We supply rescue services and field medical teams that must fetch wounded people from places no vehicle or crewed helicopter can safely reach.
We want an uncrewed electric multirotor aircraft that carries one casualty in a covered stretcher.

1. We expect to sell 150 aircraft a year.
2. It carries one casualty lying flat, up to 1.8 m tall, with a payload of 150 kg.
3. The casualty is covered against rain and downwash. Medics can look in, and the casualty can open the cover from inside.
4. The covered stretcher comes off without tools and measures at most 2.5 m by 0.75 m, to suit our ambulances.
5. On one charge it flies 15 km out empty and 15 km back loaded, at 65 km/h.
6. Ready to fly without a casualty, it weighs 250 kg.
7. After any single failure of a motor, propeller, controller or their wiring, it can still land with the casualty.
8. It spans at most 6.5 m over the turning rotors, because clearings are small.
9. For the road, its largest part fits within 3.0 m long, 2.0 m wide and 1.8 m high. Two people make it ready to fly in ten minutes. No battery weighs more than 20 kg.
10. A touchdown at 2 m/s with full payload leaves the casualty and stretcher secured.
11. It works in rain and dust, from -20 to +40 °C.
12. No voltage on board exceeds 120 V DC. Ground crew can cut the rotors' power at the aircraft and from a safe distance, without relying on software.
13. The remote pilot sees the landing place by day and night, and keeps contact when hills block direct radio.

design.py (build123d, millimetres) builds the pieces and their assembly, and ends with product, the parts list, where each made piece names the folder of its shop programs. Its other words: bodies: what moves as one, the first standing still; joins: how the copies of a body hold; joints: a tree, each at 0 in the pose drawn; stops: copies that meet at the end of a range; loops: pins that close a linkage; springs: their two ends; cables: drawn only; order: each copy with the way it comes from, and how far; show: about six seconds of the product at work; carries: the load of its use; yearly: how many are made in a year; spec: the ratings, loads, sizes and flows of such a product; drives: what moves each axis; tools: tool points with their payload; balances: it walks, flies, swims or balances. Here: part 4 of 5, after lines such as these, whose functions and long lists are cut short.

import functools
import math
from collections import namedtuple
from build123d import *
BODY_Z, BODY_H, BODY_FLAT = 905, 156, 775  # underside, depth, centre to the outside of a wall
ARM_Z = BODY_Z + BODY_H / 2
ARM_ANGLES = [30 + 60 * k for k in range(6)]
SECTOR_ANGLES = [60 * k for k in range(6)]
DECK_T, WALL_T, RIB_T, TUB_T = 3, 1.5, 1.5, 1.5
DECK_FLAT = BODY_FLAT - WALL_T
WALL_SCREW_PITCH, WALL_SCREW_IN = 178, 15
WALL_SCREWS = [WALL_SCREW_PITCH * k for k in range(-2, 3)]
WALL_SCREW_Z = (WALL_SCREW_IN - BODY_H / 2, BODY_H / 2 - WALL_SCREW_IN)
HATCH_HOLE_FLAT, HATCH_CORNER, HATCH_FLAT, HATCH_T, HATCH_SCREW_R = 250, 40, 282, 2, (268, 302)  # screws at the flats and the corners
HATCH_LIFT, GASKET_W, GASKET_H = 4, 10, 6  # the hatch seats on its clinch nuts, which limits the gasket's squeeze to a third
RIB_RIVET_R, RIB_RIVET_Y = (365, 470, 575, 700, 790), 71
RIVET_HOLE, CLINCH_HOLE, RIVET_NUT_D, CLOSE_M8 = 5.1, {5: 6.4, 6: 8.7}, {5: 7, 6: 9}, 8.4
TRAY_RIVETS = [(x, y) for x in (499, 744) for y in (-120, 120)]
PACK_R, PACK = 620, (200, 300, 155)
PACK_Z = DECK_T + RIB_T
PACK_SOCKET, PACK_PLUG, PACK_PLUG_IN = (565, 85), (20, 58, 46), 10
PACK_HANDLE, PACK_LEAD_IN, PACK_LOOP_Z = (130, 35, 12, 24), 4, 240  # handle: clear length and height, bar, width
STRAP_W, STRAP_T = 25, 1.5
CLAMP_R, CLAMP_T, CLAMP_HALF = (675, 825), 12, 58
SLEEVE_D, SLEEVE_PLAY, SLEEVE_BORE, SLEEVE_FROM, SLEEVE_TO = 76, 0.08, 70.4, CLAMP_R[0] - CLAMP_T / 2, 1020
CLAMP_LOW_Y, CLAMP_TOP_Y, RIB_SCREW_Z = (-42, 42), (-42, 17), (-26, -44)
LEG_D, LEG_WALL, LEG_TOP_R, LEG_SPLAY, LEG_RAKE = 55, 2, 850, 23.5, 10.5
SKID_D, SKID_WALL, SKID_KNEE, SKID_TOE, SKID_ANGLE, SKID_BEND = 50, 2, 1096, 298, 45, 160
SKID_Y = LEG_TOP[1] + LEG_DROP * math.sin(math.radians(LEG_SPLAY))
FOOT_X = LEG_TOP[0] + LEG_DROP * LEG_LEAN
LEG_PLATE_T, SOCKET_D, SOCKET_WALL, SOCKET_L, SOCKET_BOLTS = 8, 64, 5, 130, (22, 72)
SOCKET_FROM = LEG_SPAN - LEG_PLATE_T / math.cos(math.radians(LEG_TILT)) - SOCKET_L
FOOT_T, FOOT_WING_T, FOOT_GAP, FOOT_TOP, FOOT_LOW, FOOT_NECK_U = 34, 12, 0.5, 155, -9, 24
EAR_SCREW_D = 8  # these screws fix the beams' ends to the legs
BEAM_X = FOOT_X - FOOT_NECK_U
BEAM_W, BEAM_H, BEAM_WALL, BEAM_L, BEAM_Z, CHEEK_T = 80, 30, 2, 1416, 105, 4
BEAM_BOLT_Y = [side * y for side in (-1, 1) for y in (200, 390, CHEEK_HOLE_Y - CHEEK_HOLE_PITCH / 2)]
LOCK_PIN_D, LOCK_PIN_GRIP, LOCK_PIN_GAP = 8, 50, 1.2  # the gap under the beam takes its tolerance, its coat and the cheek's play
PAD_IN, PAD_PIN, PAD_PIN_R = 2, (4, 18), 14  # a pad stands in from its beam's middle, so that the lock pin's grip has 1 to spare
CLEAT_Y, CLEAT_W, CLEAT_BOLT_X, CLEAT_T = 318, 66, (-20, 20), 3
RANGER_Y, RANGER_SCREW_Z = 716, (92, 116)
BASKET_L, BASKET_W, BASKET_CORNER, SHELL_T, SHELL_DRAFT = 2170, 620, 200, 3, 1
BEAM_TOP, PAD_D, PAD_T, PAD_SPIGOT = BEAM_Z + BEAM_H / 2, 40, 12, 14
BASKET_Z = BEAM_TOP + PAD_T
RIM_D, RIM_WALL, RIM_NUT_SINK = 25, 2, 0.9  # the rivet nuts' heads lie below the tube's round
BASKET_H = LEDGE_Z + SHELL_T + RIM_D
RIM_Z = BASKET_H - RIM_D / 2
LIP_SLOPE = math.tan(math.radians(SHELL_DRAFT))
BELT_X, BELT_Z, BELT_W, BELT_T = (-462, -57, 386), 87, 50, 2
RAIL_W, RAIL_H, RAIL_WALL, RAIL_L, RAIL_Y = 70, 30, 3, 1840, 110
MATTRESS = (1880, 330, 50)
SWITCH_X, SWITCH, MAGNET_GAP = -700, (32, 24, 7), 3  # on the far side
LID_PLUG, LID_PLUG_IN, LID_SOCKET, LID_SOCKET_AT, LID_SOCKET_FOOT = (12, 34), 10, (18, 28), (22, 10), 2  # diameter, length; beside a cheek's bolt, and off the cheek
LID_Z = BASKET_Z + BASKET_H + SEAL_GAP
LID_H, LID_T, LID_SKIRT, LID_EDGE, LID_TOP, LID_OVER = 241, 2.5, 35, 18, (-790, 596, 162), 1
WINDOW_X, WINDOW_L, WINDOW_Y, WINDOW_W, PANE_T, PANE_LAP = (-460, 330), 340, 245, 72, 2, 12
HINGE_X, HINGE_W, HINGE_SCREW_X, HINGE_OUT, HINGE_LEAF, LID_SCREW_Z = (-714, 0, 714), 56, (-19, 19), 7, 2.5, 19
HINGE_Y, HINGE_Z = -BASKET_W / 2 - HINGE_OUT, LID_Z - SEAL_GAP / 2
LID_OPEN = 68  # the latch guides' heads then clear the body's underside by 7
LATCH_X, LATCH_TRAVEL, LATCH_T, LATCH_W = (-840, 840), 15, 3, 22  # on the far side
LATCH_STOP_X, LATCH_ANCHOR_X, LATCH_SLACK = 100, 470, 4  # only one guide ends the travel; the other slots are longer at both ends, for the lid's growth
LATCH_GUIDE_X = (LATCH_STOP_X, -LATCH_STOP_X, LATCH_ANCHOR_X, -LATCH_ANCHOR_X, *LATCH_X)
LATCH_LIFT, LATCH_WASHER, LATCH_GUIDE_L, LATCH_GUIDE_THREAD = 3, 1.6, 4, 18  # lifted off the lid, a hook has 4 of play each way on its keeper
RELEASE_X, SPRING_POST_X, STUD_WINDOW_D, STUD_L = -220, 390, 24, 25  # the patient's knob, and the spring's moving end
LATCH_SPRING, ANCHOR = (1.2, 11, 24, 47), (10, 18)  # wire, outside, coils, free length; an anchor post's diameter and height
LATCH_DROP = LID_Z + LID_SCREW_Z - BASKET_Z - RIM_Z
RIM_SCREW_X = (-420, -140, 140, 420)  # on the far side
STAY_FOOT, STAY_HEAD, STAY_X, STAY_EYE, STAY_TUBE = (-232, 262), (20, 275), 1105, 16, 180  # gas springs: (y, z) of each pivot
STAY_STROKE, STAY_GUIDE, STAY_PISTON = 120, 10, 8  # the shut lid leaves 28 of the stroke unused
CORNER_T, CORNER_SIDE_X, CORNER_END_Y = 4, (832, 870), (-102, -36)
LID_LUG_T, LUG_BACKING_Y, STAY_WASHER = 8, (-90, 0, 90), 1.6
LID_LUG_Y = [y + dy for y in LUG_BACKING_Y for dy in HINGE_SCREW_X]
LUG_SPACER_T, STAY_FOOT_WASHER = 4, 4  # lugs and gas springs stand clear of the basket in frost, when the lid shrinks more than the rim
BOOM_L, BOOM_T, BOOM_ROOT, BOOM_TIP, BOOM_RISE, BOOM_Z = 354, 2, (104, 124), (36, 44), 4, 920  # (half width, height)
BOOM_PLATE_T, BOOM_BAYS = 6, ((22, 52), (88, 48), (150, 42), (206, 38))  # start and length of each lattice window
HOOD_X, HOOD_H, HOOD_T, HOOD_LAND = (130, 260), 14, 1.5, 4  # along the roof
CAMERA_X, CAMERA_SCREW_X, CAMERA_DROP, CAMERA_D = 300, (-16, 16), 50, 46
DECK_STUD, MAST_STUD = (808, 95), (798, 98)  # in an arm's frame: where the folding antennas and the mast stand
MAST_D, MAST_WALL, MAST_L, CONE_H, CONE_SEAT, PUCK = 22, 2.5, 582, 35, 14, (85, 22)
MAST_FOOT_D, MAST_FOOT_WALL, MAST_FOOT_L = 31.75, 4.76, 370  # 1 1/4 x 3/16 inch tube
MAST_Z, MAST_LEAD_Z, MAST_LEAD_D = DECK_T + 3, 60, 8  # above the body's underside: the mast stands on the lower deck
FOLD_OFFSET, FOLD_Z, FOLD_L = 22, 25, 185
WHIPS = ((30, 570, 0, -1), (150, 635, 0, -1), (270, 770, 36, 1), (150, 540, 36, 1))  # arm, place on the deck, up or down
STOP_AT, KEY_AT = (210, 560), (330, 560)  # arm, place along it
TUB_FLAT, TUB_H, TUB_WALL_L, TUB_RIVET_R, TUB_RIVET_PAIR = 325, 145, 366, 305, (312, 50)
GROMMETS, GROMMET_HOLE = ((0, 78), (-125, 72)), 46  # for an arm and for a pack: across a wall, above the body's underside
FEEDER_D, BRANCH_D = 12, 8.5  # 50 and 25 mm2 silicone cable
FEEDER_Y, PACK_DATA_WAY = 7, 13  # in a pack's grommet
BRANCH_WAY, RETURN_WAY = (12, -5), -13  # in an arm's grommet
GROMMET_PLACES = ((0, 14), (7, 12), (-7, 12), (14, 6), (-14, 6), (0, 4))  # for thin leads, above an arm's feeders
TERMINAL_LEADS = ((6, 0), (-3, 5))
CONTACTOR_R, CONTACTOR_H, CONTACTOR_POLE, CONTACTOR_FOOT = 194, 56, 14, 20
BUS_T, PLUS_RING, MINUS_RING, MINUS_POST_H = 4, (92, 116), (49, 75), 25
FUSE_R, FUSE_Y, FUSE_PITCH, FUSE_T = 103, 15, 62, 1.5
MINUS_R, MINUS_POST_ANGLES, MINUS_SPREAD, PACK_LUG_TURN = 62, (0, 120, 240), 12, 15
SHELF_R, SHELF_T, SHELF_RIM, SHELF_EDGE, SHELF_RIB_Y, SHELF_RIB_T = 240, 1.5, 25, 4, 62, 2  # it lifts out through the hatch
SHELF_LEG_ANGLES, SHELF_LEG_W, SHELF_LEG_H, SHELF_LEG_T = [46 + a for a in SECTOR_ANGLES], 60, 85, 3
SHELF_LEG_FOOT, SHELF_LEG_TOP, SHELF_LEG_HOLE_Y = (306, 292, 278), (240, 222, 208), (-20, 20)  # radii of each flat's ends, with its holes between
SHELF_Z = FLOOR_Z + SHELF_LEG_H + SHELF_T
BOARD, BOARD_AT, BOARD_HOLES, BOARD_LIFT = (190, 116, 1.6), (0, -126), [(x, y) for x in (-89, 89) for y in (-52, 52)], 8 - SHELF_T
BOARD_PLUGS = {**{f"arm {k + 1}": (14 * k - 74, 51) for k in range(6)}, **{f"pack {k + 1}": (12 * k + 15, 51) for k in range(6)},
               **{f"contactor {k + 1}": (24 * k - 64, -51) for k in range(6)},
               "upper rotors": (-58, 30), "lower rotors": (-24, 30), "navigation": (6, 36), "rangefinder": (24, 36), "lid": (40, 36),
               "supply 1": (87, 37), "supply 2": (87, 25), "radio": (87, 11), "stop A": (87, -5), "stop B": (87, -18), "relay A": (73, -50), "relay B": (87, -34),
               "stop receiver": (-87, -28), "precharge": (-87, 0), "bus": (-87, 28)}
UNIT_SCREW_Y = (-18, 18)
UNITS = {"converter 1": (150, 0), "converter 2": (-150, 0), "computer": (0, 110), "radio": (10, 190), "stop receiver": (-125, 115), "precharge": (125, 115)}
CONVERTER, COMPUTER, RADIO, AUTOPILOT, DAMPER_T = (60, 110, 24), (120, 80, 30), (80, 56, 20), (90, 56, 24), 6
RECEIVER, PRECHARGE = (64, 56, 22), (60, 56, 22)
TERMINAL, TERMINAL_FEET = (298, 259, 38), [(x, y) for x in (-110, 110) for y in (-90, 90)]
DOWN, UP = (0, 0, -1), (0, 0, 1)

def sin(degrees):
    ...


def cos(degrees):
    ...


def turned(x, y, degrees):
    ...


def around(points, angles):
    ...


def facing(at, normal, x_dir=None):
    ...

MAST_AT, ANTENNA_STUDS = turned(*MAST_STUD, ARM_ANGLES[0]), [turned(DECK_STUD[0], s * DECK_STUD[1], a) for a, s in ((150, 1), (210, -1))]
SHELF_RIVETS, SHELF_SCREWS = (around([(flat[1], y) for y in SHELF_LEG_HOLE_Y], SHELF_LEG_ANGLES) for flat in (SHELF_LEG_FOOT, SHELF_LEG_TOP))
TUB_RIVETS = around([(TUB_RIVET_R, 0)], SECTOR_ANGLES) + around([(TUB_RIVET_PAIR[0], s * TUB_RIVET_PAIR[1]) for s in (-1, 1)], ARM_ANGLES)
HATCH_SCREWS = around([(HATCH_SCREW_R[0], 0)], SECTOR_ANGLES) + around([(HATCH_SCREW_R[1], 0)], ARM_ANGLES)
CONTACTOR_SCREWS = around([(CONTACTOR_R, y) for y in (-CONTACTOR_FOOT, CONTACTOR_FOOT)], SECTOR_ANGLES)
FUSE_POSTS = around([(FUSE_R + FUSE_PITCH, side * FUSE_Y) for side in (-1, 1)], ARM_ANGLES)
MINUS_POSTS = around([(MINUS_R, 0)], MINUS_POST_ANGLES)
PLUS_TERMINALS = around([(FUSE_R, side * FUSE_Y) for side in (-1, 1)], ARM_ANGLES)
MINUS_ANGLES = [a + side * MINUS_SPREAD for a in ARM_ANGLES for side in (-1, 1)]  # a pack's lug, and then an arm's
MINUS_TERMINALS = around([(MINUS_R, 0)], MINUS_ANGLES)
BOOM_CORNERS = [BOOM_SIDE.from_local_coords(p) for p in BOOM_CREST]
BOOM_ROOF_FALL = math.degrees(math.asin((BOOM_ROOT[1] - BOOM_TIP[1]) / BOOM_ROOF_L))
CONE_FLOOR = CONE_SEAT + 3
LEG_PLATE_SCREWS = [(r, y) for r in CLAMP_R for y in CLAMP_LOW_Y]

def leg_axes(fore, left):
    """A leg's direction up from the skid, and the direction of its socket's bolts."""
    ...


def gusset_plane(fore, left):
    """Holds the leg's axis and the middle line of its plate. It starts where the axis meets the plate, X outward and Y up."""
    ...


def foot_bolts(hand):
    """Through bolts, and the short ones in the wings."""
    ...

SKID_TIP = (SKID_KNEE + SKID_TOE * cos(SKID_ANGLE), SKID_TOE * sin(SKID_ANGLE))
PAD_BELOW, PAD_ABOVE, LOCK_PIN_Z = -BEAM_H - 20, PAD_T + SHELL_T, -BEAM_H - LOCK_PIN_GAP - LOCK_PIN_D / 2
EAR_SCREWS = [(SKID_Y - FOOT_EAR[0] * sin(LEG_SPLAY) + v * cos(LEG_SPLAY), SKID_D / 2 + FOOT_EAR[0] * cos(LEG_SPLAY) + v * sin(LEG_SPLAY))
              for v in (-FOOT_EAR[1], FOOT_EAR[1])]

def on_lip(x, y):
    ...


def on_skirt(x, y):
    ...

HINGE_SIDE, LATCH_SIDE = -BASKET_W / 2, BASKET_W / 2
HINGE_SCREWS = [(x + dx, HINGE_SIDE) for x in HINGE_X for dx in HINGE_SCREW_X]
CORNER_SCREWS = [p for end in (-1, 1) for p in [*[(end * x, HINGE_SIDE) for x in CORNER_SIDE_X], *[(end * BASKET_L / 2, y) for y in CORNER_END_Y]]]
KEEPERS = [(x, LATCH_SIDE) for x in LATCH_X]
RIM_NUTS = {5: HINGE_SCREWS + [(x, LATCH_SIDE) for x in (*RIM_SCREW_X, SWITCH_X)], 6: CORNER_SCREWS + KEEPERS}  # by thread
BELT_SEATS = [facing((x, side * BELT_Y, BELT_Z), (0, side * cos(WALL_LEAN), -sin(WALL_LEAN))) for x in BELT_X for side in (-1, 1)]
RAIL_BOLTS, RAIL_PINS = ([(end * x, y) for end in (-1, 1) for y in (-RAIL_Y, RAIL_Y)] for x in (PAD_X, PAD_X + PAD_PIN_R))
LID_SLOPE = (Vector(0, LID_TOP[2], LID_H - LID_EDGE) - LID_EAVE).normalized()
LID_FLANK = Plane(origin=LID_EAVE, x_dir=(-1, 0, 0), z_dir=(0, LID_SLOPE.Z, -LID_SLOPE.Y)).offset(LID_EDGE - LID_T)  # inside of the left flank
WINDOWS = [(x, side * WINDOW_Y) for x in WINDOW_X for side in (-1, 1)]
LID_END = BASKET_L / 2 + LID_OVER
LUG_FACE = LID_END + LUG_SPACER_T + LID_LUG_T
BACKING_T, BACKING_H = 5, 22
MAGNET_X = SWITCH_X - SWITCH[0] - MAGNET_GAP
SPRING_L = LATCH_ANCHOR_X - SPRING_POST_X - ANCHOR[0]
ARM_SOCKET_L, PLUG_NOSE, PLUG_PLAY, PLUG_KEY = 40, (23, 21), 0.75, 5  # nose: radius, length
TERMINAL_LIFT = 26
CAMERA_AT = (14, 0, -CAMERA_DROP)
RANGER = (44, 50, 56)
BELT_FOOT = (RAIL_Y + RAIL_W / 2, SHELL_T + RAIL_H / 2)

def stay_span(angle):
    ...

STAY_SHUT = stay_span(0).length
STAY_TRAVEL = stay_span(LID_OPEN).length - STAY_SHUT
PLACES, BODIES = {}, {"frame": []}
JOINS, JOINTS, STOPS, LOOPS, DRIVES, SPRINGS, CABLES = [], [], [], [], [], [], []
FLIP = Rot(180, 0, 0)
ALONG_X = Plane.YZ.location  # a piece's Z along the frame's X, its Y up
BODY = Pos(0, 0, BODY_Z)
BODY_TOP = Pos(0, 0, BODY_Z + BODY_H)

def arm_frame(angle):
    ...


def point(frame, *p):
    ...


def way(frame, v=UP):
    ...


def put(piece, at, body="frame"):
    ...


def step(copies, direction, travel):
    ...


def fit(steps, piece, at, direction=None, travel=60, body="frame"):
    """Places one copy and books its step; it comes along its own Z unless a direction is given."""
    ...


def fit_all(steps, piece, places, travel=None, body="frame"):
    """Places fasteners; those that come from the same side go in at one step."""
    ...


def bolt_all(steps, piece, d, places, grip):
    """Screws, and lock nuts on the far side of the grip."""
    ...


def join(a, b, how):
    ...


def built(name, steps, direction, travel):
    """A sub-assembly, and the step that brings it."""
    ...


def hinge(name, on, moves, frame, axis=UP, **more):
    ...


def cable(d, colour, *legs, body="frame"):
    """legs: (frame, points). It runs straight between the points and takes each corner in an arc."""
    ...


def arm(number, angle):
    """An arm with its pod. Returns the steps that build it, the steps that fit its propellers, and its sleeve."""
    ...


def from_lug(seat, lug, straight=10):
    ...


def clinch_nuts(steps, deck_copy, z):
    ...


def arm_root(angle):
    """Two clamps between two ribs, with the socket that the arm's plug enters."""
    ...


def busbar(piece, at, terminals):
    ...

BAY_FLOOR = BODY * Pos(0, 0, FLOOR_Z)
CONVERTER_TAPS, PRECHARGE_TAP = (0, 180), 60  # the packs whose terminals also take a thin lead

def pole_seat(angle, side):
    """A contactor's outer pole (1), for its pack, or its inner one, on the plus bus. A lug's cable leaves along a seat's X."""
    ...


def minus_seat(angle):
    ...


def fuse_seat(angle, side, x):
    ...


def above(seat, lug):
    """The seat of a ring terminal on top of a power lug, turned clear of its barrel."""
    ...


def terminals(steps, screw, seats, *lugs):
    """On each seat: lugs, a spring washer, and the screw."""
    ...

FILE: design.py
def power_bay():
    steps, floor = [], BAY_FLOOR
    under = floor * Pos(0, 0, -TUB_T)
    tub = fit(steps, "Bay tub", under)
    corner = Pos((TUB_FLAT + TUB_T / 2) / cos(30), 0, 0) * facing((0, 0, 0), (-cos(30), sin(30), 0), (cos(60), sin(60), 0)) * Pos(0, 0, -TUB_T / 2)
    join([fit(steps, "Tub corner", under * Rot(0, 0, a) * corner, (cos(a), sin(a), 0), 10) for a in SECTOR_ANGLES], tub, "glue")
    for piece, (y, z) in zip(("Arm grommet", "Pack grommet"), GROMMETS):
        join(fit_all(steps, piece, [BODY * Rot(0, 0, a) * Pos(TUB_FLAT, y, z) * ALONG_X for a in ARM_ANGLES], 6), tub, "snap")
    join(fit(steps, "Bay seal", under * Pos(0, 0, TUB_H), travel=12), tub, "clamp")
    for piece, places in (("Contactor", [Rot(0, 0, a) * Pos(CONTACTOR_R, 0) for a in SECTOR_ANGLES]), ("Fuse post", [Pos(*p) for p in FUSE_POSTS]),
                          ("Bus post", [Pos(*p) for p in MINUS_POSTS])):
        fit_all(steps, piece, [floor * at for at in places], TUB_H)
    fit_all(steps, "Button screw M5x10", [under * Pos(*p) * FLIP for p in CONTACTOR_SCREWS])
    fit_all(steps, "Button screw M6x8", [under * Pos(*p) * FLIP for p in FUSE_POSTS + MINUS_POSTS])
    steps += busbar("Minus bus", floor * Pos(0, 0, MINUS_POST_H), MINUS_TERMINALS)
    fit_all(steps, "Button screw M6x10", [minus_seat(a) for a in MINUS_POST_ANGLES])
    tapped = [a + ARM_ANGLES[0] - MINUS_SPREAD for a in CONVERTER_TAPS]
    terminals(steps, "Cap screw M6x16", [minus_seat(a) for a in MINUS_ANGLES if a not in tapped], "Lug 50 M6")
    terminals(steps, "Cap screw M6x16", [minus_seat(a) for a in tapped], "Lug 50 M6", "Ring terminal M6")
    steps += busbar("Plus bus", floor * Pos(0, 0, CONTACTOR_H), PLUS_TERMINALS)
    tapped = [*CONVERTER_TAPS, PRECHARGE_TAP]
    terminals(steps, "Cap screw M8x16", [pole_seat(a, -1) for a in SECTOR_ANGLES if a != PRECHARGE_TAP])
    terminals(steps, "Cap screw M8x16", [pole_seat(PRECHARGE_TAP, -1)], "Ring terminal M8")
    terminals(steps, "Cap screw M8x16", [pole_seat(a, 1) for a in SECTOR_ANGLES if a not in tapped], "Lug 50 M8")
    terminals(steps, "Cap screw M8x16", [pole_seat(a, 1) for a in tapped], "Lug 50 M8", "Ring terminal M8")
    branches = [(a, side) for a in ARM_ANGLES for side in (-1, 1)]
    fit_all(steps, "Arm fuse", [fuse_seat(*branch, FUSE_PITCH / 2) * Pos(0, 0, -FUSE_T) for branch in branches], TUB_H)
    terminals(steps, "Button screw M6x12", [fuse_seat(*branch, 0) for branch in branches])
    terminals(steps, "Cap screw M6x16", [fuse_seat(*branch, FUSE_PITCH) for branch in branches], "Lug 25 M6")
    return built("bay", steps, UP, BODY_H)


def avionics():
    steps, top = [], BODY * Pos(0, 0, SHELF_Z)
    under, board = top * Pos(0, 0, -SHELF_T), top * Pos(*BOARD_AT, BOARD_LIFT)
    shelf = fit(steps, "Shelf", under)
    ribs = [fit(steps, "Shelf rib", top * facing((0, side * (SHELF_RIB_Y + SHELF_RIB_T / 2), 0), (0, -side, 0), (side, 0, 0)), UP, SHELF_RIM + 5) for side in (-1, 1)]
    join(ribs, shelf, "weld")  # TIG, in stitches and at both ends
    steps = built("shelf weldment", steps, UP, 10)
    pillars = [put("Standoff M3x8", under * Pos(*BOARD_AT) * Pos(*p)) for p in BOARD_HOLES]
    steps.append(step(pillars, DOWN, 10))
    join(pillars, shelf, "press")
    fit(steps, "Interlock board", board, travel=10)
    fit_all(steps, "Cap screw M3x6", [board * Pos(x, y, BOARD[2]) for x, y in BOARD_HOLES])
    for unit, place in UNITS.items():
        fit(steps, unit.rstrip(" 12").capitalize(), top * Pos(*place), travel=40)
    fit_all(steps, "Button screw M4x8", [under * Pos(x, y + dy) * FLIP for x, y in UNITS.values() for dy in UNIT_SCREW_Y])
    damper = fit(steps, "Damper", top, travel=40)
    join([shelf, fit(steps, "Flight controller", top * Pos(0, 0, DAMPER_T), travel=40)], damper, "glue")
    return steps


def shelf_on_legs():
    """Six legs, riveted through the tub's floor and the lower deck, and the avionics on them."""
    steps = []
    for angle in SHELF_LEG_ANGLES:
        leg, frame = [], BAY_FLOOR * Rot(0, 0, angle)
        sheet = fit(leg, "Shelf leg", frame)
        join(fit_all(leg, "Clinch nut M5", [frame * Pos(SHELF_LEG_TOP[1], y, SHELF_LEG_H - SHELF_LEG_T) * FLIP for y in SHELF_LEG_HOLE_Y], 4), sheet, "press")
        steps += built(f"shelf leg {angle}", leg, UP, BODY_H)
    fit_all(steps, "Rivet 5x7.5", [BODY * Pos(*p) * FLIP for p in SHELF_RIVETS])
    steps += built("avionics", avionics(), UP, 80)
    fit_all(steps, "Button screw M5x10", [BODY * Pos(x, y, SHELF_Z) for x, y in SHELF_SCREWS])
    return steps


def deck_fittings():
    """The upper deck with what is fixed through it."""
    steps = []
    upper = fit(steps, "Upper deck", BODY_TOP)
    clinch_nuts(steps, upper, BODY_H - WALL_SCREW_IN)
    join(fit_all(steps, "Clinch nut M6", [BODY_TOP * Pos(*p) for p in HATCH_SCREWS], 4), upper, "press")
    for side, stud, turn in zip(("left", "right"), ANTENNA_STUDS, (0, 180)):
        base, name = BODY_TOP * Pos(*stud) * Rot(0, 0, turn), side + " antenna"
        pivot = base * Pos(0, FOLD_OFFSET, FOLD_Z)
        pair = [put("Antenna base", base), put("Antenna", pivot * Rot(90, 0, 0), name)]
        steps.append(step(pair, UP, 20))
        hinge(name, "frame", name, pivot, (-1, 0, 0), range=[0, 90], holds_by=pair)
        STOPS.append({"joint": name, "at": 90, "between": pair[::-1]})
    fit_all(steps, "Thin nut M16", [BODY_TOP * Pos(x, y, -DECK_T) * FLIP for x, y in ANTENNA_STUDS])
    for piece, (angle, r) in (("Stop button", STOP_AT), ("Key switch", KEY_AT)):
        seat = BODY_TOP * Pos(*turned(r, 0, angle))
        fit(steps, piece, seat, travel=45)
        fit_all(steps, "Button nut", [seat * Pos(0, 0, -DECK_T) * FLIP], 45)
    whips(steps, BODY_TOP, 1)
    return built("upper deck", steps, UP, 50)

def navigation_mast():
    """It drops through the upper deck, and stands on the lower."""
    steps, frame = [], BODY * Pos(*MAST_AT) * Rot(0, 0, ARM_ANGLES[0])
    base, crown = frame * Pos(0, 0, MAST_Z), frame * Pos(0, 0, MAST_Z + MAST_L - CONE_SEAT)
    mast = fit(steps, "Mast", base)
    fittings = [fit(steps, "Mast foot", base, DOWN, MAST_FOOT_L + 5), fit(steps, "Mast plug", base, DOWN, 30), fit(steps, "Mast cone", crown, travel=30)]
    join(fittings, mast, "glue")
    join(fit(steps, "Mast grommet", crown * Pos(0, 0, CONE_FLOOR), travel=10), fittings[-1], "press")
    join(fit(steps, "Navigation antenna", crown * Pos(0, 0, CONE_H), travel=10), fittings[-1], "glue")
    steps = built("mast", steps, UP, BODY_H + 5)
    join(fittings[0], "Upper deck-1", "glue")  # bedded in epoxy, so that it cannot fret in its hole
    fit_all(steps, "Button screw M6x12", [frame * FLIP])
    join(fit(steps, "Mast grommet", frame * facing((-MAST_FOOT_D / 2, 0, MAST_LEAD_Z), (-1, 0, 0)), travel=10), fittings[0], "press")
    return steps


def whips(steps, deck_face, side):
    seats = [deck_face * Pos(*turned(r, y, a)) * (FLIP if side < 0 else Location()) for a, r, y, facing_up in WHIPS if facing_up == side]
    fit_all(steps, "Whip antenna", seats)
    fit_all(steps, "Thin nut M6", [seat * Pos(0, 0, -DECK_T) * FLIP for seat in seats])


BOOM = Pos(BODY_FLAT + BOOM_PLATE_T + BOOM_T * sin(BOOM_RISE), 0, BOOM_Z) * Rot(0, -BOOM_RISE, 0)


def nose_boom():
    steps, weld, root = [], [], Pos(BODY_FLAT, 0, ARM_Z) * ALONG_X
    plate = fit(weld, "Boom plate", root)
    channel = fit(weld, "Boom", BOOM, (1, 0, 0), 20)
    ridge = BOOM * Pos(BOOM_CORNERS[0].X, 0, BOOM_CORNERS[0].Z) * Rot(0, BOOM_ROOF_FALL, 0)
    roof = fit(weld, "Boom roof", ridge, travel=20)
    join([plate, roof], channel, "weld")  # TIG, in stitches
    join(fit(weld, "Boom hood", ridge * Pos(0, 0, BOOM_T + HOOD_H) * FLIP, way(ridge), 20), roof, "weld")
    steps += built("boom weldment", weld, UP, 10)
    mount = BOOM * Pos(CAMERA_X, 0, 0)
    pair = [put("Camera yoke", mount), put("Camera head", mount * Pos(*CAMERA_AT), "camera")]
    steps.append(step(pair, way(mount, DOWN), 20))
    fit_all(steps, "Cap screw M4x8", [mount * Pos(x, 0, BOOM_T) for x in CAMERA_SCREW_X])
    hinge("camera tilt", "frame", "camera", mount * Pos(*CAMERA_AT), (0, 1, 0), range=[-25, 90])
    DRIVES.append({"joint": "camera tilt", "by": pair, "rated": 0.05, "peak": 0.1, "speed": 90, "brake": False})
    steps = built("boom", steps, (1, 0, 0), 20)
    fit_all(steps, "Button screw M5x16", [root * Pos(y, z, BOOM_PLATE_T) for y in (-WALL_SCREW_PITCH, WALL_SCREW_PITCH) for z in WALL_SCREW_Z])
    return steps


def leg_frame(fore, left):
    along, across = leg_axes(fore, left)
    return facing((fore * FOOT_X, left * SKID_Y, SKID_D / 2), along, across.cross(along))


LEG_CORNERS = {(1, 1): 30, (-1, 1): 150, (-1, -1): 210, (1, -1): 330}


def body():
    steps, clamps = [], {}
    lower = fit(steps, "Lower deck", BODY)
    clinch_nuts(steps, lower, WALL_SCREW_IN)
    whips(steps, BODY, -1)
    fit_all(steps, "Tray", [BODY * Rot(0, 0, a) * Pos(0, 0, DECK_T) for a in SECTOR_ANGLES], 30)
    fit_all(steps, "Rivet 5x4.5", [BODY * Pos(*p) * FLIP for p in around(TRAY_RIVETS, SECTOR_ANGLES)])
    steps += power_bay()
    fit_all(steps, "Rivet 5x4.5", [BODY * Pos(*p) * FLIP for p in TUB_RIVETS])
    steps += shelf_on_legs()
    for angle in ARM_ANGLES:
        root, clamps[angle] = arm_root(angle)
        steps += root
    rivets = around([(r, side * RIB_RIVET_Y) for r in RIB_RIVET_R for side in (-1, 1)], ARM_ANGLES)
    fit_all(steps, "Rivet 5x4.5", [BODY * Pos(*p) * FLIP for p in rivets])
    fit_all(steps, "Button screw M6x16", [BODY * Pos(*p) * FLIP for p in around(LEG_PLATE_SCREWS, (90, 270))])
    for corner, angle in LEG_CORNERS.items():
        weld, seat = [], BODY * Rot(0, 0, angle) * Pos(0, 0, -LEG_PLATE_T)
        plate = fit(weld, "Leg plate", seat)
        socket = fit(weld, "Leg socket", leg_frame(*corner) * Pos(0, 0, SOCKET_FROM), DOWN, 10)
        web = gusset_plane(*corner).location
        gusset = fit(weld, "Leg gusset", web, way(web, (0, -1, 0)), 10)
        join([socket, gusset], plate, "weld")  # 4 mm TIG fillets all round
        join(gusset, socket, "weld")
        steps += built(f"leg socket {angle}", weld, DOWN, 20)
        fit_all(steps, "Cap screw M6x20", [seat * Pos(*p) * FLIP for p in LEG_PLATE_SCREWS])
    steps += deck_fittings()
    fit_all(steps, "Button screw M6x16", [BODY_TOP * Pos(*p) for p in around([(r, y) for r in CLAMP_R for y in CLAMP_TOP_Y], ARM_ANGLES)])
    fit_all(steps, "Rivet 5x4.5", [BODY_TOP * Pos(*p) for p in rivets])
    walls = [arm_frame(a) * Pos(DECK_FLAT, 0, 0) * ALONG_X for a in SECTOR_ANGLES]
    for wall in walls:
        fit(steps, "Wall", wall, travel=10)
    fit_all(steps, "Button screw M5x10", [wall * Pos(y, z, WALL_T) for k, wall in enumerate(walls) for y in WALL_SCREWS for z in WALL_SCREW_Z if k or abs(y) != WALL_SCREW_PITCH])
    cover, seat = [], BODY_TOP * Pos(0, 0, HATCH_LIFT)
    hatch, face = fit(cover, "Hatch", seat), seat * Pos(0, 0, HATCH_T)
    join(fit(cover, "Hatch gasket", seat, DOWN, 10), hatch, "glue")
    join(fit(cover, "Hatch grommet", face, travel=6), hatch, "snap")
    join(fit(cover, "Satellite terminal", face, travel=10), hatch, "glue")  # its feet are bedded in sealant, which shuts the screws' holes; the screws hold it
    fit_all(cover, "Button screw M5x10", [seat * Pos(*p) * FLIP for p in TERMINAL_FEET])
    steps += built("hatch", cover, UP, 20)
    fit_all(steps, "Button screw M6x10", [face * Pos(*p) for p in HATCH_SCREWS])
    steps += navigation_mast()
    return steps, clamps


# ---------------------------------------------------------------- landing gear
LID_SOCKET_SEAT = Pos(CHEEK_T + BEAM_W / 2 - BEAM_X, BEAM_BOLT_Y[-2], BEAM_Z) * ALONG_X  # inside the rear beam, left of the basket
LID_PLUG_SEAT = LID_SOCKET_SEAT * facing((LID_SOCKET_AT[0], LID_SOCKET[1] / 2, LID_SOCKET_AT[1]), (0, 1, 0))


def landing_gear():
    steps, legs = [], {}
    for corner in LEG_CORNERS:
        frame = leg_frame(*corner)
        legs[corner] = fit(steps, "Leg A" if corner[0] == corner[1] else "Leg B", frame, way(frame, DOWN), SOCKET_L)
        join(legs[corner], f"Leg socket-{len(legs)}", "glue")  # it cures with the skids and beams bolted on
        bolt_all(steps, "Cap screw M6x75", 6, [frame * facing((0, SOCKET_D / 2, SOCKET_FROM + z), (0, 1, 0)) for z in SOCKET_BOLTS], SOCKET_D)
    for left in (1, -1):
        frame, outward = Pos(0, left * SKID_Y, SKID_D / 2) * Rot(0, 0, 90 - 90 * left), Vector(0, left * cos(LEG_SPLAY), sin(LEG_SPLAY))
        skid = fit(steps, "Skid", frame, DOWN, 20)
        caps = [frame * facing((end * SKID_TIP[0], 0, SKID_TIP[1]), (end * cos(SKID_ANGLE), 0, sin(SKID_ANGLE))) for end in (-1, 1)]
        join(fit_all(steps, "Skid cap", caps, 20), skid, "press")
        for fore in (1, -1):
            for side in (-1, 1):
                hand = fore * left * side
                foot = facing((fore * FOOT_X, left * SKID_Y, SKID_D / 2), outward * side, (-left * side, 0, 0))
                fit(steps, "Foot half A" if hand > 0 else "Foot half B", foot, travel=40)
            through, wings = foot_bolts(hand)
            bolt_all(steps, "Cap screw M6x80", 6, [foot * Pos(x, y, FOOT_T) for x, y in through], 2 * FOOT_T)
            bolt_all(steps, "Cap screw M6x35", 6, [foot * Pos(x, y, FOOT_WING_T) for x, y in wings], 2 * FOOT_WING_T)
    for fore in (1, -1):
        cross = Pos(fore * BEAM_X, 0, 0) * Rot(0, 0, 90 - 90 * fore)  # X away from the body
        inner, outer = (cross * Pos(x, 0, 0) * ALONG_X for x in (-BEAM_W / 2 - CHEEK_T, BEAM_W / 2))
        fit(steps, "Beam cheek", inner, way(inner, DOWN), 20)
        fit_all(steps, f"Cap screw M{EAR_SCREW_D}x16", [inner * Pos(side * y, z) * FLIP for y, z in EAR_SCREWS for side in (-1, 1)])
        beam = fit(steps, "Beam", cross * Pos(0, 0, BEAM_Z) * Rot(0, 0, 90), way(outer), 90)
        join(fit_all(steps, "Rivet nut M6", [cross * Pos(x, y, BEAM_TOP) for x in CLEAT_BOLT_X for y in (-CLEAT_Y, CLEAT_Y)], 16), beam, "crimp")
        fit_all(steps, "Beam sleeve", [outer * Pos(y, BEAM_Z, -BEAM_W) for y in BEAM_BOLT_Y], BEAM_W + 2)
        cheek = []
        fit(cheek, "Beam cheek", outer)
        if fore < 0:
            fit(cheek, "Rangefinder", outer * Pos(-RANGER_Y, sum(RANGER_SCREW_Z) / 2, CHEEK_T), travel=10)
            fit_all(cheek, "Cap screw M4x10", [outer * Pos(-RANGER_Y, z) * FLIP for z in RANGER_SCREW_Z])
        steps += built(f"cheek {fore}", cheek, way(outer), 20)
        fit_all(steps, f"Cap screw M{EAR_SCREW_D}x16", [outer * Pos(side * y, z, CHEEK_T) for y, z in EAR_SCREWS for side in (-1, 1)])
        fit_all(steps, "Cap screw M6x100", [outer * Pos(y, BEAM_Z, CHEEK_T) for y in BEAM_BOLT_Y])
        nuts = [inner * Pos(y, BEAM_Z) * FLIP for y in BEAM_BOLT_Y]
        if fore < 0:
            fit(steps, "Lid socket", LID_SOCKET_SEAT, travel=20)
            nuts = [nut * Pos(0, 0, LID_SOCKET_FOOT if nut.position == LID_SOCKET_SEAT.position else 0) for nut in nuts]
        fit_all(steps, "Lock nut M6", nuts)
    return steps


# ---------------------------------------------------------------- basket and lid
BASKET, LID = Pos(0, 0, BASKET_Z), Pos(0, 0, LID_Z)
HINGE_AT = Pos(0, HINGE_Y, HINGE_Z)


def latch(steps):
    """The sprung bar that locks both ends of the lid. It slams shut, and opens by its handle or, from inside, by the knob and its cord."""
    seat, face, slide = LID * on_skirt(0, LATCH_SIDE), LATCH_LIFT + LATCH_T, []

    def outside(x, z):
        return seat * Pos(-x, 0, z)

    def inside(x, z=LATCH_WASHER):
        return outside(x, -LID_T - z) * FLIP

    fit_all(steps, "Thick washer M6", [outside(x, 0) for x in LATCH_GUIDE_X], 5, "lid")
    hook = fit(slide, "Latch hook", outside(0, LATCH_LIFT), body="latch")
    studs = [put("Stud M6x25", outside(x, face) * FLIP, "latch") for x in (RELEASE_X, SPRING_POST_X)]
    slide.append(step(studs, way(seat), 30))
    join(studs, hook, "press")  # self-clinching; their ribbed heads are left out
    magnet = outside(MAGNET_X, face) * Pos(0, -LATCH_DROP)  # beside the reed switch only with the lid down and the latch home
    fit(slide, "Lid magnet", magnet, travel=5, body="latch")
    fit_all(slide, "Button screw M5x10", [magnet * Pos(0, 0, SWITCH[2])], body="latch")
    steps += built("latch", slide, way(seat), 30)
    guides = fit_all(steps, "Latch guide", [outside(x, LATCH_LIFT) for x in LATCH_GUIDE_X], 25, "lid")
    fit_all(steps, "Washer M6", [inside(x, 0) for x in LATCH_GUIDE_X], body="lid")
    fit_all(steps, "Lock nut M6", [inside(x) for x in LATCH_GUIDE_X if x != LATCH_ANCHOR_X], body="lid")
    fit(steps, "Spring anchor", inside(LATCH_ANCHOR_X), travel=20, body="lid")
    fit(steps, "Spring anchor", inside(SPRING_POST_X), travel=20, body="latch")
    fit(steps, "Release knob", inside(RELEASE_X), travel=20, body="latch")
    coil = inside(SPRING_POST_X + ANCHOR[0] / 2, LATCH_WASHER + ANCHOR[1] - 6) * Rot(0, -90, 0)
    spring = fit(steps, "Latch spring", coil, way(seat, DOWN), 20, "lid")
    SPRINGS.append({"copy": spring, "from": ["latch", point(coil, 0, 0, 0)], "to": ["lid", point(coil, 0, 0, SPRING_L)]})
    cable(4, "orange", (inside(RELEASE_X), [(9, 0, 8), (9, 0, 36), (24, 85, 62), (-24, 85, 62), (-9, 0, 36), (-9, 0, 8)]), body="latch")
    JOINTS.append({"name": "latch", "type": "slide", "on": "lid", "moves": "latch", "at": point(seat, 0, 0, LATCH_LIFT), "axis": [-1, 0, 0], "range": [0, LATCH_TRAVEL]})
    STOPS.extend({"joint": "latch", "at": at, "between": [hook, guides[0]]} for at in (0, LATCH_TRAVEL))


def lid():
    steps = []
    cover = fit(steps, "Lid", LID, body="lid")
    reach = (LID_FLANK.origin.Y - WINDOW_Y) / -LID_SLOPE.Y
    for x, y in WINDOWS:
        turn = Rot(0, 0, 0 if y > 0 else 180)
        pane = LID * Pos(x, 0) * turn * Pos(*(LID_SLOPE * reach)) * LID_FLANK.offset(-PANE_T).location
        join(fit(steps, "Window", pane, way(pane, DOWN), 10, "lid"), cover, "glue")
    for end in (1, -1):
        for piece, face, thickness in (("Lug spacer", LID_END + LUG_SPACER_T, LUG_SPACER_T), ("Lid lug", LUG_FACE, LID_LUG_T)):
            fit(steps, piece, Pos(face - thickness if end > 0 else -face, 0, LID_Z + LID_SCREW_Z) * ALONG_X, (end, 0, 0), 10, "lid")
        inside = LID_END - LID_T - (LID_SCREW_Z + BACKING_H / 2) * LIP_SLOPE
        fit_all(steps, "Hinge backing", [facing((end * inside, y, LID_Z + LID_SCREW_Z), (-end, 0, 0), (0, 1, 0)) for y in LUG_BACKING_Y], 10, "lid")
        fit_all(steps, "Button screw M5x20", [facing((end * LUG_FACE, y, LID_Z + LID_SCREW_Z), (end, 0, 0)) for y in LID_LUG_Y], body="lid")
    join(fit_all(steps, "Hinge backing", [LID * on_skirt(x, HINGE_SIDE) * Pos(0, 0, -LID_T) * FLIP for x in HINGE_X], 10, "lid"), cover, "glue")
    latch(steps)
    return steps


def stretcher():
    steps, frame = [], []
    fit(steps, "Basket", BASKET)
    rim = fit(frame, "Rim frame", BASKET)
    for d, places in RIM_NUTS.items():
        join(fit_all(frame, f"Rivet nut M{d}", [BASKET * on_lip(*p) * Pos(0, 0, -SHELL_T - RIM_NUT_SINK) for p in places], 16), rim, "crimp")
    steps += built("rim", frame, UP, 30)
    fit_all(steps, "Button screw M5x12", [BASKET * on_lip(x, LATCH_SIDE) for x in RIM_SCREW_X])
    join(fit(steps, "Seal", BASKET, travel=20), rim, "glue")
    for end, piece in ((1, "Corner bracket front"), (-1, "Corner bracket rear")):
        fit(steps, piece, BASKET, (end * 0.707, -0.707, 0), 20)
        seats = [BASKET * on_lip(*p) for p in CORNER_SCREWS if p[0] * end > 0]
        stand = CORNER_T + RIM_D / 2 * LIP_SLOPE + 0.08
        fit_all(steps, "Button screw M6x16", [seat * Pos(0, 0, stand) for seat in seats])
    for x in HINGE_X:
        kind = "Floating hinge" if x else "Hinge"
        steps.append(step([put(kind + " lower leaf", HINGE_AT * Pos(x, 0)), put(kind + " upper leaf", HINGE_AT * Pos(x, 0), "lid")], (0, -1, 0), 10))
    fit_all(steps, "Button screw M5x16", [BASKET * on_lip(*p) * Pos(0, 0, HINGE_LEAF) for p in HINGE_SCREWS])
    floor = BASKET * Pos(0, 0, SHELL_T)
    rails, anchors = [], []
    for side in (-1, 1):
        rail, seats = [], [BASKET * facing((x, side * BELT_FOOT[0], BELT_FOOT[1]), (0, side, 0)) for x in BELT_X]
        rails.append(fit(rail, "Floor rail", floor * Pos(0, side * RAIL_Y, RAIL_H / 2)))
        join(fit_all(rail, "Rivet nut M6", seats, 16), rails[-1], "crimp")
        steps += built(f"rail {side}", rail, UP, BASKET_H)
        anchors += seats
    pads = [put("Basket pad", Pos(x, y, BEAM_TOP) * Rot(0, 0, 0 if x > 0 else 180)) for x, y in RAIL_BOLTS]
    steps.append(step(pads, DOWN, 10))
    for pin, pad in zip(fit_all(steps, "Pad pin", [Pos(x, y, BEAM_TOP + 0.5) * FLIP for x, y in RAIL_PINS], PAD_PIN[1] + 2), pads):
        join(pin, pad, "press")
    fit_all(steps, "Button screw M8x16", [floor * Pos(x, y, RAIL_WALL) for x, y in RAIL_BOLTS], 50)
    mattress = fit(steps, "Mattress", floor, travel=BASKET_H)
    join([*rails, fit(steps, "Footrest", floor * Pos(820, 0, MATTRESS[2]), travel=BASKET_H)], mattress, "glue")  # hook-and-loop tape
    fit_all(steps, "Belt", [BASKET * Pos(x, 0) for x in BELT_X], BASKET_H)
    for seat in anchors:  # through the notches of the mattress
        steps.append({"put": [put("Button screw M6x12", seat * Pos(0, 0, BELT_T))], "path": [way(seat, (0, 0, 48)), [BELT_W, 0, 0], [0, 0, 250]]})
    fit_all(steps, "Belt eye", [BASKET * seat for seat in BELT_SEATS], 5)
    for seat in BELT_SEATS:  # from inside, in under the belt
        inside = BASKET * seat * Pos(0, 0, -SHELL_T - BELT_T) * FLIP
        steps.append({"put": [put("Button screw M6x8", inside)], "path": [way(inside, (0, 0, 20)), [BELT_W, 0, 0], [0, 0, 250]]})
    seat = BASKET * on_lip(SWITCH_X, LATCH_SIDE)
    fit(steps, "Lid switch", seat, travel=5)
    fit_all(steps, "Button screw M5x20", [seat * Pos(0, 0, SWITCH[2])])
    steps += [{"group": "lid", "steps": lid()}, {"put": ["@lid"], "path": [[0, 3, 0], [0, 0, 120]]}]
    fit_all(steps, "Keeper", [BASKET * on_lip(*p) * Pos(0, 0, -SHELL_T - RIM_NUT_SINK) for p in KEEPERS], 30)
    fit_all(steps, "Button screw M5x10", [LID * on_skirt(*p) * Pos(0, 0, HINGE_LEAF) for p in HINGE_SCREWS], body="lid")
    # The gas springs hold the lid up, and brake its fall; over the last 15 degrees its weight shuts it.
    hinge("lid", "frame", "lid", HINGE_AT, (1, 0, 0), range=[0, LID_OPEN], after={"latch": LATCH_TRAVEL}, holds_by=["Stay rod-1", "Stay tube-1"])
    for end, name in ((1, "front stay"), (-1, "rear stay")):
        foot, head = (facing((end * STAY_X, *p), stay_span(0), (end, 0, 0)) for p in (STAY_FOOT, STAY_HEAD))
        pair = [put("Stay tube", foot, name), put("Stay rod", head, name + " rod")]
        anchor, lug = facing((end * (BASKET_L / 2 + CORNER_T), *STAY_FOOT), (end, 0, 0)), facing((end * LUG_FACE, *STAY_HEAD), (end, 0, 0))
        fit(steps, "Thick washer M8", anchor, travel=5)
        fit(steps, "Washer M8", lug, travel=5, body="lid")
        steps.append(step(pair, (end, 0, 0), 20))
        fit(steps, "Shoulder screw", anchor * Pos(0, 0, STAY_FOOT_WASHER), travel=35)
        fit(steps, "Thin nut M8", anchor * Pos(0, 0, -CORNER_T) * FLIP, travel=9)
        fit(steps, "Short shoulder screw", lug * Pos(0, 0, STAY_WASHER), travel=35, body="lid")
        hinge(name, "frame", name, Pos(foot.position), (1, 0, 0))
        JOINTS.append({"name": name + " rod", "type": "slide", "on": name, "moves": name + " rod", "at": point(foot, 0, 0, STAY_TUBE), "axis": way(foot), "range": [0, STAY_TRAVEL]})
        LOOPS.append({"between": [name + " rod", "lid"], "at": list(head.position), "axis": [1, 0, 0]})
    STOPS.append({"joint": "lid", "at": LID_OPEN, "between": ["Stay rod-1", "Stay tube-1"]})
    return steps


def stretcher_on_beams():
    """The stretcher is lowered into its four holes and pinned; it comes off without a tool, and its lead's plug pulls out by itself."""
    steps = []
    cleats = [Pos(x, 0, BEAM_TOP) * Rot(0, 0, turn) for x in (-BEAM_X, BEAM_X) for turn in (0, 180)]
    fit_all(steps, "Cleat", cleats, 40)
    fit_all(steps, "Button screw M6x12", [cleat * Pos(x, CLEAT_Y, CLEAT_T) for cleat in cleats for x in CLEAT_BOLT_X])
    steps += built("stretcher", stretcher(), UP, 110)
    for k, (x, y) in enumerate(RAIL_BOLTS):
        inward = -math.copysign(1, x)
        seat = facing((x + inward * (BEAM_W / 2 + CHEEK_T - PAD_IN), y, BEAM_TOP + LOCK_PIN_Z), (inward, 0, 0), UP)
        join(fit(steps, "Lock pin", seat, travel=LOCK_PIN_GRIP + 12), f"Basket pad-{k + 1}", "snap")
    join(fit(steps, "Lid plug", LID_PLUG_SEAT, travel=LID_PLUG_IN + 5), "Lid socket-1", "press")
    return steps


def packs():
    steps = []
    for k, angle in enumerate(SECTOR_ANGLES):
        seat = BODY * Rot(0, 0, angle) * Pos(PACK_R, 0, PACK_Z)
        pack = fit(steps, "Battery pack", seat, travel=BODY_H + 5)
        strap = put("Pack strap", seat)
        steps.append({"put": [strap], "in_place": "tied"})
        fit(steps, "Strap buckle", seat * Pos(60, 0, PACK[2] + STRAP_T), travel=10)
        join(pack, strap, "tie")
        join(strap, f"Tray-{k + 1}", "glue")  # tape keeps it in place while the pack is out; its loop round the bar carries the load
        join(fit(steps, "Pack plug", seat * Pos(PACK_SOCKET[0] - PACK_R, PACK_SOCKET[1], PACK[2] - PACK_PLUG_IN), travel=35), pack, "press")
    return steps


def aircraft():
    steps, clamps = body()
    steps += landing_gear() + stretcher_on_beams() + nose_boom()
    blades = []
    for k, angle in enumerate(ARM_ANGLES):
        arm_steps, propellers, sleeve = arm(k + 1, angle)
        steps += built(f"arm {k + 1}", arm_steps, way(arm_frame(angle), (1, 0, 0)), 280)
        join(clamps[angle], sleeve, "clamp")
        blades += propellers
    fit_all(steps, "Cap screw M8x130", [BODY_TOP * Pos(*p) for p in around([(CLAMP_R[1], 0)], ARM_ANGLES)])  # the arms' cross pins
    return steps + blades + packs()


ORDER = aircraft()


# ================================================================ harness: z from the body's underside
BEND_ROOM = 272  # the radius at which leads drop past the shelf's edge
ARM_WAY, PACK_WAY = GROMMETS
LANE = SHELF_Z + 42  # leads cross the shelf at this height, tied in bundles
SOCKET_BACK = SLEEVE_FROM - ARM_SOCKET_L
STUD_END = BODY_H - 14


def sector(angle):
    return BODY * Rot(0, 0, angle)


def from_board(plug, lift=0):
    x, y = (a + b for a, b in zip(BOARD_AT, BOARD_PLUGS[plug]))
    return BODY, [(x, y, SHELF_Z + BOARD_LIFT + BOARD[2]), (x, y, LANE + lift)]


def from_top(x, y, unit_height, lift=6):
    return BODY, [(x, y, SHELF_Z + unit_height), (x, y, LANE + lift)]


def backward(leg):
    return leg[0], leg[1][::-1]


def out_of_bay(angle, place, lift, *onward):
    """Off the shelf, through an arm's grommet, and on between that arm's ribs."""
    y, z = GROMMET_PLACES[place][0], ARM_WAY[1] + GROMMET_PLACES[place][1]
    return sector(angle), [(BEND_ROOM, y, LANE + lift), (BEND_ROOM, y, z), (400, y, z), *onward]

def power_cables(number, angle):
    """One pack to its contactor and the minus bus; one arm from its two fuses and the minus bus."""
    arm_angle, (y, z) = angle + ARM_ANGLES[0], PACK_WAY
    pack, spoke, plug_z = sector(angle), sector(arm_angle), PACK_Z + PACK[2] - PACK_PLUG_IN + PACK_PLUG[2]

    def from_pack(across, dy, dz):
        """In an arch over the deck, down through it, and into the bay."""
        lane = PACK_SOCKET[1] + across
        return ((pack, [(PACK_SOCKET[0], lane, plug_z), (PACK_SOCKET[0], lane, PACK_LOOP_Z), (416, lane, PACK_LOOP_Z)]),
                (spoke, [(400, y + dy, z + dz), (285, y + dy, z + dz)]))

    cable(FEEDER_D, "red", *from_pack(-16, -FEEDER_Y, 0), backward(from_lug(pole_seat(angle, 1), "Lug 50 M8", 0)))
    cable(FEEDER_D, "black", *from_pack(16, FEEDER_Y, 0), (spoke, [(190, -45, 41)]), backward(from_lug(minus_seat(arm_angle - MINUS_SPREAD), "Lug 50 M6", 0)))
    cable(4, "grey", *from_pack(0, 0, PACK_DATA_WAY), (spoke, [(285, y, LANE - 8)]), backward(from_board(f"pack {number}", -8)))
    for side in (-1, 1):
        y, z = side * BRANCH_WAY[0], ARM_WAY[1] + BRANCH_WAY[1]
        cable(BRANCH_D, "red", from_lug(fuse_seat(arm_angle, side, FUSE_PITCH), "Lug 25 M6", 25), (spoke, [(285, y, z), (SOCKET_BACK, y, z)]))
    z = ARM_WAY[1] + RETURN_WAY
    cable(FEEDER_D, "black", from_lug(minus_seat(arm_angle + MINUS_SPREAD), "Lug 50 M6", 0), (spoke, [(185, 42, 41), (280, 0, z), (SOCKET_BACK, 0, z)]))
    cable(4, "grey", from_board(f"arm {number}"), out_of_bay(arm_angle, 0, 0, (SOCKET_BACK, 0, ARM_WAY[1] + GROMMET_PLACES[0][1])))
    cable(4, "blue", from_board(f"contactor {number}", -4), (pack, [(BEND_ROOM, -24, LANE - 4), (BEND_ROOM, -24, 30), (CONTACTOR_R + 28.5, -9, 30)]))


def avionics_cables():
    converter_x, computer_y, (radio_x, radio_y) = UNITS["converter 1"][0], UNITS["computer"][1], UNITS["radio"]
    (receiver_x, receiver_y), (precharge_x, precharge_y) = UNITS["stop receiver"], UNITS["precharge"]

    def from_pole(angle):
        """Past a leg of the shelf, and up over its rim."""
        return from_lug(above(pole_seat(angle, 1), "Lug 50 M8"), "Ring terminal M8", 6), (sector(angle), [(260, -15, 67), (260, -15, LANE)])

    for number, (angle, side) in enumerate(zip(CONVERTER_TAPS, (1, -1)), 1):  # each converter hangs on the pack's side of a contactor
        frame, minus = sector(angle), above(minus_seat(angle + ARM_ANGLES[0] - MINUS_SPREAD), "Lug 50 M6")
        inlet = side * (converter_x + 18)
        cable(4, "red", *from_pole(angle), backward(from_top(inlet, -15 * side, CONVERTER[2], 0)))
        cable(4, "black", from_lug(minus, "Ring terminal M6", 0), (frame, [(110, -18, 52), (160, -36, 52), (212, -36, 52), (252, -4, 52), (252, -4, LANE)]),
              backward(from_top(inlet, -4 * side, CONVERTER[2], 0)))
        cable(5, "red", from_board(f"supply {number}", 4), backward(from_top(side * converter_x, -40, CONVERTER[2], 4)))
        across = GROMMET_PLACES[number][0]
        cable(3, "yellow", from_top(side * converter_x, -15, CONVERTER[2], 3), out_of_bay(KEY_AT[0], number, 3, (KEY_AT[1], across, 94), (KEY_AT[1], across / 2, BODY_H - 40)))
    frame = sector(PRECHARGE_TAP)
    cable(4, "red", *from_pole(PRECHARGE_TAP), backward(from_top(precharge_x + 15, precharge_y + 15, PRECHARGE[2], 0)))
    cable(4, "red", from_lug(pole_seat(PRECHARGE_TAP, -1), "Ring terminal M8", 25), (frame, [(255, 50, 68), (255, 50, LANE)]),
          backward(from_top(precharge_x - 15, precharge_y + 15, PRECHARGE[2], 0)))
    for plug, colour, x in (("precharge", "blue", 10), ("bus", "orange", -10)):
        cable(4, colour, from_board(plug, 9), backward(from_top(precharge_x + x, precharge_y - 15, PRECHARGE[2], 9)))
    cable(4, "grey", from_board("stop receiver", 6), backward(from_top(receiver_x - 16, receiver_y - 15, RECEIVER[2])))
    for channel, x, place in (("A", 0, 1), ("B", 16, 3)):  # the two stop channels share no lead and no plug
        across = GROMMET_PLACES[place][0]
        cable(4, "yellow", from_board("relay " + channel, 6), backward(from_top(receiver_x + x, receiver_y - 15, RECEIVER[2])))
        cable(4, "yellow", from_board("stop " + channel, 3),
              out_of_bay(STOP_AT[0], place, 3, (STOP_AT[1] - x / 2, across, 94), (STOP_AT[1] - x / 2, across - 10, BODY_H - 40)))
    pilot = DAMPER_T + AUTOPILOT[2]
    for plug, x in (("upper rotors", -30), ("lower rotors", 0)):
        cable(5, "grey", from_board(plug, 6), backward(from_top(x, -15, pilot)))
    cable(4, "grey", from_top(-36, 15, pilot), backward(from_top(-36, computer_y - 25, COMPUTER[2])))
    cable(5, "red", from_top(-converter_x, 40, CONVERTER[2], 8), backward(from_top(-50, computer_y, COMPUTER[2], 8)))
    cable(4, "blue", from_top(-10, computer_y + 25, COMPUTER[2]), backward(from_top(radio_x - 20, radio_y - 15, RADIO[2])))
    cable(4, "red", from_board("radio", 9), backward(from_top(radio_x + 30, radio_y - 15, RADIO[2], 9)))
    panel = BODY_H + HATCH_LIFT + HATCH_T + TERMINAL_LIFT
    for colour, lead, unit in zip(("red", "blue"), TERMINAL_LEADS, ((converter_x, 30, CONVERTER[2]), (10, computer_y, COMPUTER[2]))):
        cable(5, colour, (BODY, [(*lead, panel), (*lead, LANE + 8)]), backward(from_top(*unit, 8)))

    def to_stud(side):
        return [(x, side * DECK_STUD[1], 95) for x in (490, DECK_STUD[0])]

    mast_top = MAST_Z + MAST_L - CONE_SEAT + CONE_H
    cable(4, "black", from_board("navigation", 3), out_of_bay(30, 1, 3, (490, MAST_STUD[1], MAST_LEAD_Z), (MAST_STUD[0] + 6, MAST_STUD[1], MAST_LEAD_Z), (*MAST_STUD, mast_top)))
    for x, angle, side, place in ((-30, 150, 1, 1), (-18, 210, -1, 2)):
        cable(4, "black", from_top(radio_x + x, radio_y + 15, RADIO[2], 3), out_of_bay(angle, place, 3, *to_stud(side), (DECK_STUD[0], side * DECK_STUD[1], STUD_END)))
    for k, (angle, r, y, facing_up) in enumerate(WHIPS):
        level, end = (126, BODY_H - 12) if facing_up > 0 else (30, 12)
        start, place = (from_top(radio_x + 24 - 12 * k, radio_y + 15, RADIO[2], -3), 3) if k < len(WHIPS) - 1 else (from_top(receiver_x, receiver_y + 15, RECEIVER[2], -3), 5)
        cable(3, "black", start, out_of_bay(angle, place, -3, (450, 30, 84), (min(530, r - 40), y or 20, level), (r, y, level), (r, y, end)))
    cable(4, "black", from_top(45, computer_y, COMPUTER[2], 8), out_of_bay(30, 2, 8, (490, -100, 80), (640, -100, 70)),
          (BODY, [(745, 200, 70), (745, 0, 70)]), (BOOM, [(40, 0, 55), (CAMERA_X, 0, 24), (CAMERA_X, 0, 0)]))

    def down_the_leg(shift):
        """Tied along the inboard side of the left rear leg."""
        foot, along, inboard = Vector(-FOOT_X, SKID_Y, SKID_D / 2), leg_axes(-1, 1)[0], Vector(0, -cos(LEG_SPLAY), -sin(LEG_SPLAY))
        beside = along.cross(inboard) * shift
        return [tuple(foot + along * s + inboard * (d / 2 + 2) + beside) for s, d in ((SOCKET_FROM + 50, SOCKET_D + 1), (SOCKET_FROM - 20, SOCKET_D), (SOCKET_FROM - 60, LEG_D), (230, LEG_D))]

    sensor_x, lip = -BEAM_X - BEAM_W / 2 - CHEEK_T - RANGER[2] / 2, BASKET_Z + RIM_Z
    sensors = (("rangefinder", 2, 1, [(sensor_x, RANGER_Y - 10, 190), (sensor_x, RANGER_Y - 10, (sum(RANGER_SCREW_Z) + RANGER[1]) / 2)]),
               ("lid", 4, -1, [point(LID_SOCKET_SEAT, *p) for p in ((285, 66, 10), (250, 18, 4), (90, 18, 4), (60, -6, LID_SOCKET_AT[1]), (LID_SOCKET_AT[0] + LID_SOCKET[0] / 2, -6, LID_SOCKET_AT[1]))]))
    for plug, place, side, onward in sensors:
        y = 104 + 3 * side
        cable(4, "black", from_board(plug, 3), out_of_bay(150, place, 3, (490, y, 60 + 3 * side), (735, y, 60), (735, y, -45)), (Location(), down_the_leg(2.5 * side) + onward))
    tail, skin = LID_PLUG[1] - LID_PLUG_IN, LATCH_SIDE + SWITCH[2] / 2  # the stretcher's own lead, in a slack loop
    cable(4, "black", (LID_PLUG_SEAT, [(0, 0, tail), (0, 0, tail + 45)]), (Location(), [(SWITCH_X - 40, skin + 25, lip - 120), (SWITCH_X, skin, lip - 60), (SWITCH_X, skin, lip - SWITCH[1] / 2)]))


for number, angle in enumerate(SECTOR_ANGLES):
    power_cables(number + 1, angle)
avionics_cables()

# ================================================================ pieces
BLACK, GREY = "#23272b anodised aluminium", "#33383e paint"
SHEET, BAR = "aluminium 5052-H32", "aluminium 6061-T6"


def made(name, material, finish, **more):
    return {"folder": name.lower().replace(" ", "_"), "material": material, "finish": finish, **more}


def bought(name, finish, material, grams, **more):
    return {"bought": name, "finish": finish, "material": material, "grams": grams, **more}


def sizes_of(kind):
    """The sizes of the screws of one kind that were placed."""
    return {name: [int(v) for v in name.rpartition("M")[2].split("x")] for name in PLACES if name.startswith(kind)}


MADE = {
    **{name: (SHEET, GREY) for name in ("Lower deck", "Upper deck", "Wall", "Rib", "Bay tub", "Hatch", "Boom", "Boom roof", "Boom hood", "Boom plate", "Tub corner", "Cleat")},
    "Tray": (SHEET, "#5a5a50 paint"), **{name: (SHEET, "aluminium") for name in ("Shelf", "Shelf rib", "Shelf leg")}, "Plus bus": ("copper", "tin"), "Minus bus": ("copper", "tin"),
    "Interlock board": ("FR4", "green"),
    **{name: (BAR, BLACK) for name in ("Mast foot", "Mast cone", "Arm sleeve", "Pod clamp", "Front plate", "Motor plate", "Stator carrier", "Bell",
                                       "Foot half A", "Foot half B", "Lid lug")},
    **{name: (BAR, GREY) for name in ("Leg plate", "Leg socket", "Leg gusset", "Skid", "Beam", "Beam cheek")},
    **{name: ("aluminium 7075-T6", BLACK) for name in ("Root clamp", "Hub", "Hub cap")},
    "Motor cup": (SHEET, BLACK), "Rotor ring": ("mild steel S235", "#33383e paint"), "Shaft": ("alloy steel 42CrMo4", "blackened steel"),
    "Shaft spacer": (BAR, "aluminium"), "Bearing spacer": (BAR, "aluminium"), "Retainer": ("stainless steel 303", "stainless steel"), "Blade bush": ("phosphor bronze", "bronze"),
    "Controller case": ("aluminium A380", "#1d2023 paint"), "Heat sink": ("aluminium 6063-T6", BLACK),
    "Nose cover": ("PA6-GF30", "#2b2f35 plastic"), "Fan": ("PA6-GF30", "#23272b plastic"),
    "Green lens": ("acrylic", "#19b58a plastic"), "Amber lens": ("acrylic", "#e8a030 plastic"),
    "Pin guide": ("PA6", "white plastic"), "Latch spring": ("stainless steel 304", "stainless steel"),
    "Basket": ("HDPE", "#e2361a plastic"), "Rim frame": (BAR, "aluminium"), "Floor rail": (BAR, "aluminium"),
    "Corner bracket front": (SHEET, "#1d2023 paint"), "Corner bracket rear": (SHEET, "#1d2023 paint"),
    "Lid": ("ASA", "#272c33 plastic"), "Window": ("PC", "clear"), "Hinge backing": ("stainless steel 304", "stainless steel"), "Latch hook": (BAR, BLACK),
    "Blade pin": ("alloy steel 42CrMo4", "zinc steel"), "Friction washer": ("acetal (POM)", "black plastic"), "Belt eye": ("brass C360", "brass"),
    "Mast plug": (BAR, "aluminium"), "Beam sleeve": (BAR, "aluminium"), "Basket pad": (BAR, BLACK), "Lug spacer": (BAR, BLACK)}
CARBON, HINGE_NAME = "#1b1d20 plastic", "stainless butt hinge 56 x 62"
STAY_NAME = f"gas spring 8/18, 110 N, stroke {STAY_STROKE}, {STAY_SHUT + STAY_TRAVEL:.0f} between its spherical eyes, dynamically end-damped for use with the rod up"
STRAP_NAME = "cam-buckle strap 25 mm"
ANTENNA_NAME, CAMERA_NAME = "link antenna on a friction folding mount", "day and thermal camera on a tilt servo motor, 12 V 6 W"
# Every screw in a tapped hole, clinch nut, rivet nut or plain nut is set in threadlocker, except at the terminals.
# The arms' pinch screws and cross pins come out for transport, and have a nylon patch instead.
PIECES = {
    **{name: made(name, *look) for name, look in MADE.items()},
    **{name: {"bought": f"ISO4762 M{d}x{length}", "finish": "stainless steel"} for name, (d, length) in sizes_of("Cap screw").items()},
    **{name: {"bought": f"ISO7380 M{d}x{length}", "finish": "stainless steel"} for name, (d, length) in sizes_of("Button screw").items()},
    "Lock nut M6": {"bought": "ISO7040 M6"},
    **{name: {"bought": "RIVET " + name.split()[1], "finish": "#33383e paint", "material": SHEET} for name in PLACES if name.startswith("Rivet 5")},
    "Thin nut M6": {"bought": "ISO4035 M6"}, "Thin nut M8": {"bought": "ISO4035 M8"}, "Thin nut M10": {"bought": "ISO4035 M10"}, "Thin nut M16": {"bought": "ISO4035 M16x1.5"},
    **{f"Clinch nut M{d}": {"bought": f"CLINCH M{d}"} for d in CLINCH_HOLE}, "Standoff M3x8": {"bought": "STANDOFF M3x8"}, "Stud M6x25": {"bought": "STUD M6x25"},
    **{f"Spring washer M{d}": {"bought": f"DIN137 M{d}"} for d in (6, 8)}, "Washer M6": {"bought": "ISO7089 M6"}, "Washer M8": {"bought": "ISO7089 M8"},
    "Bearing inner ring": {"bought": "BEARING 6005"}, "Bearing outer ring": {"bought": "BEARING 6005"},
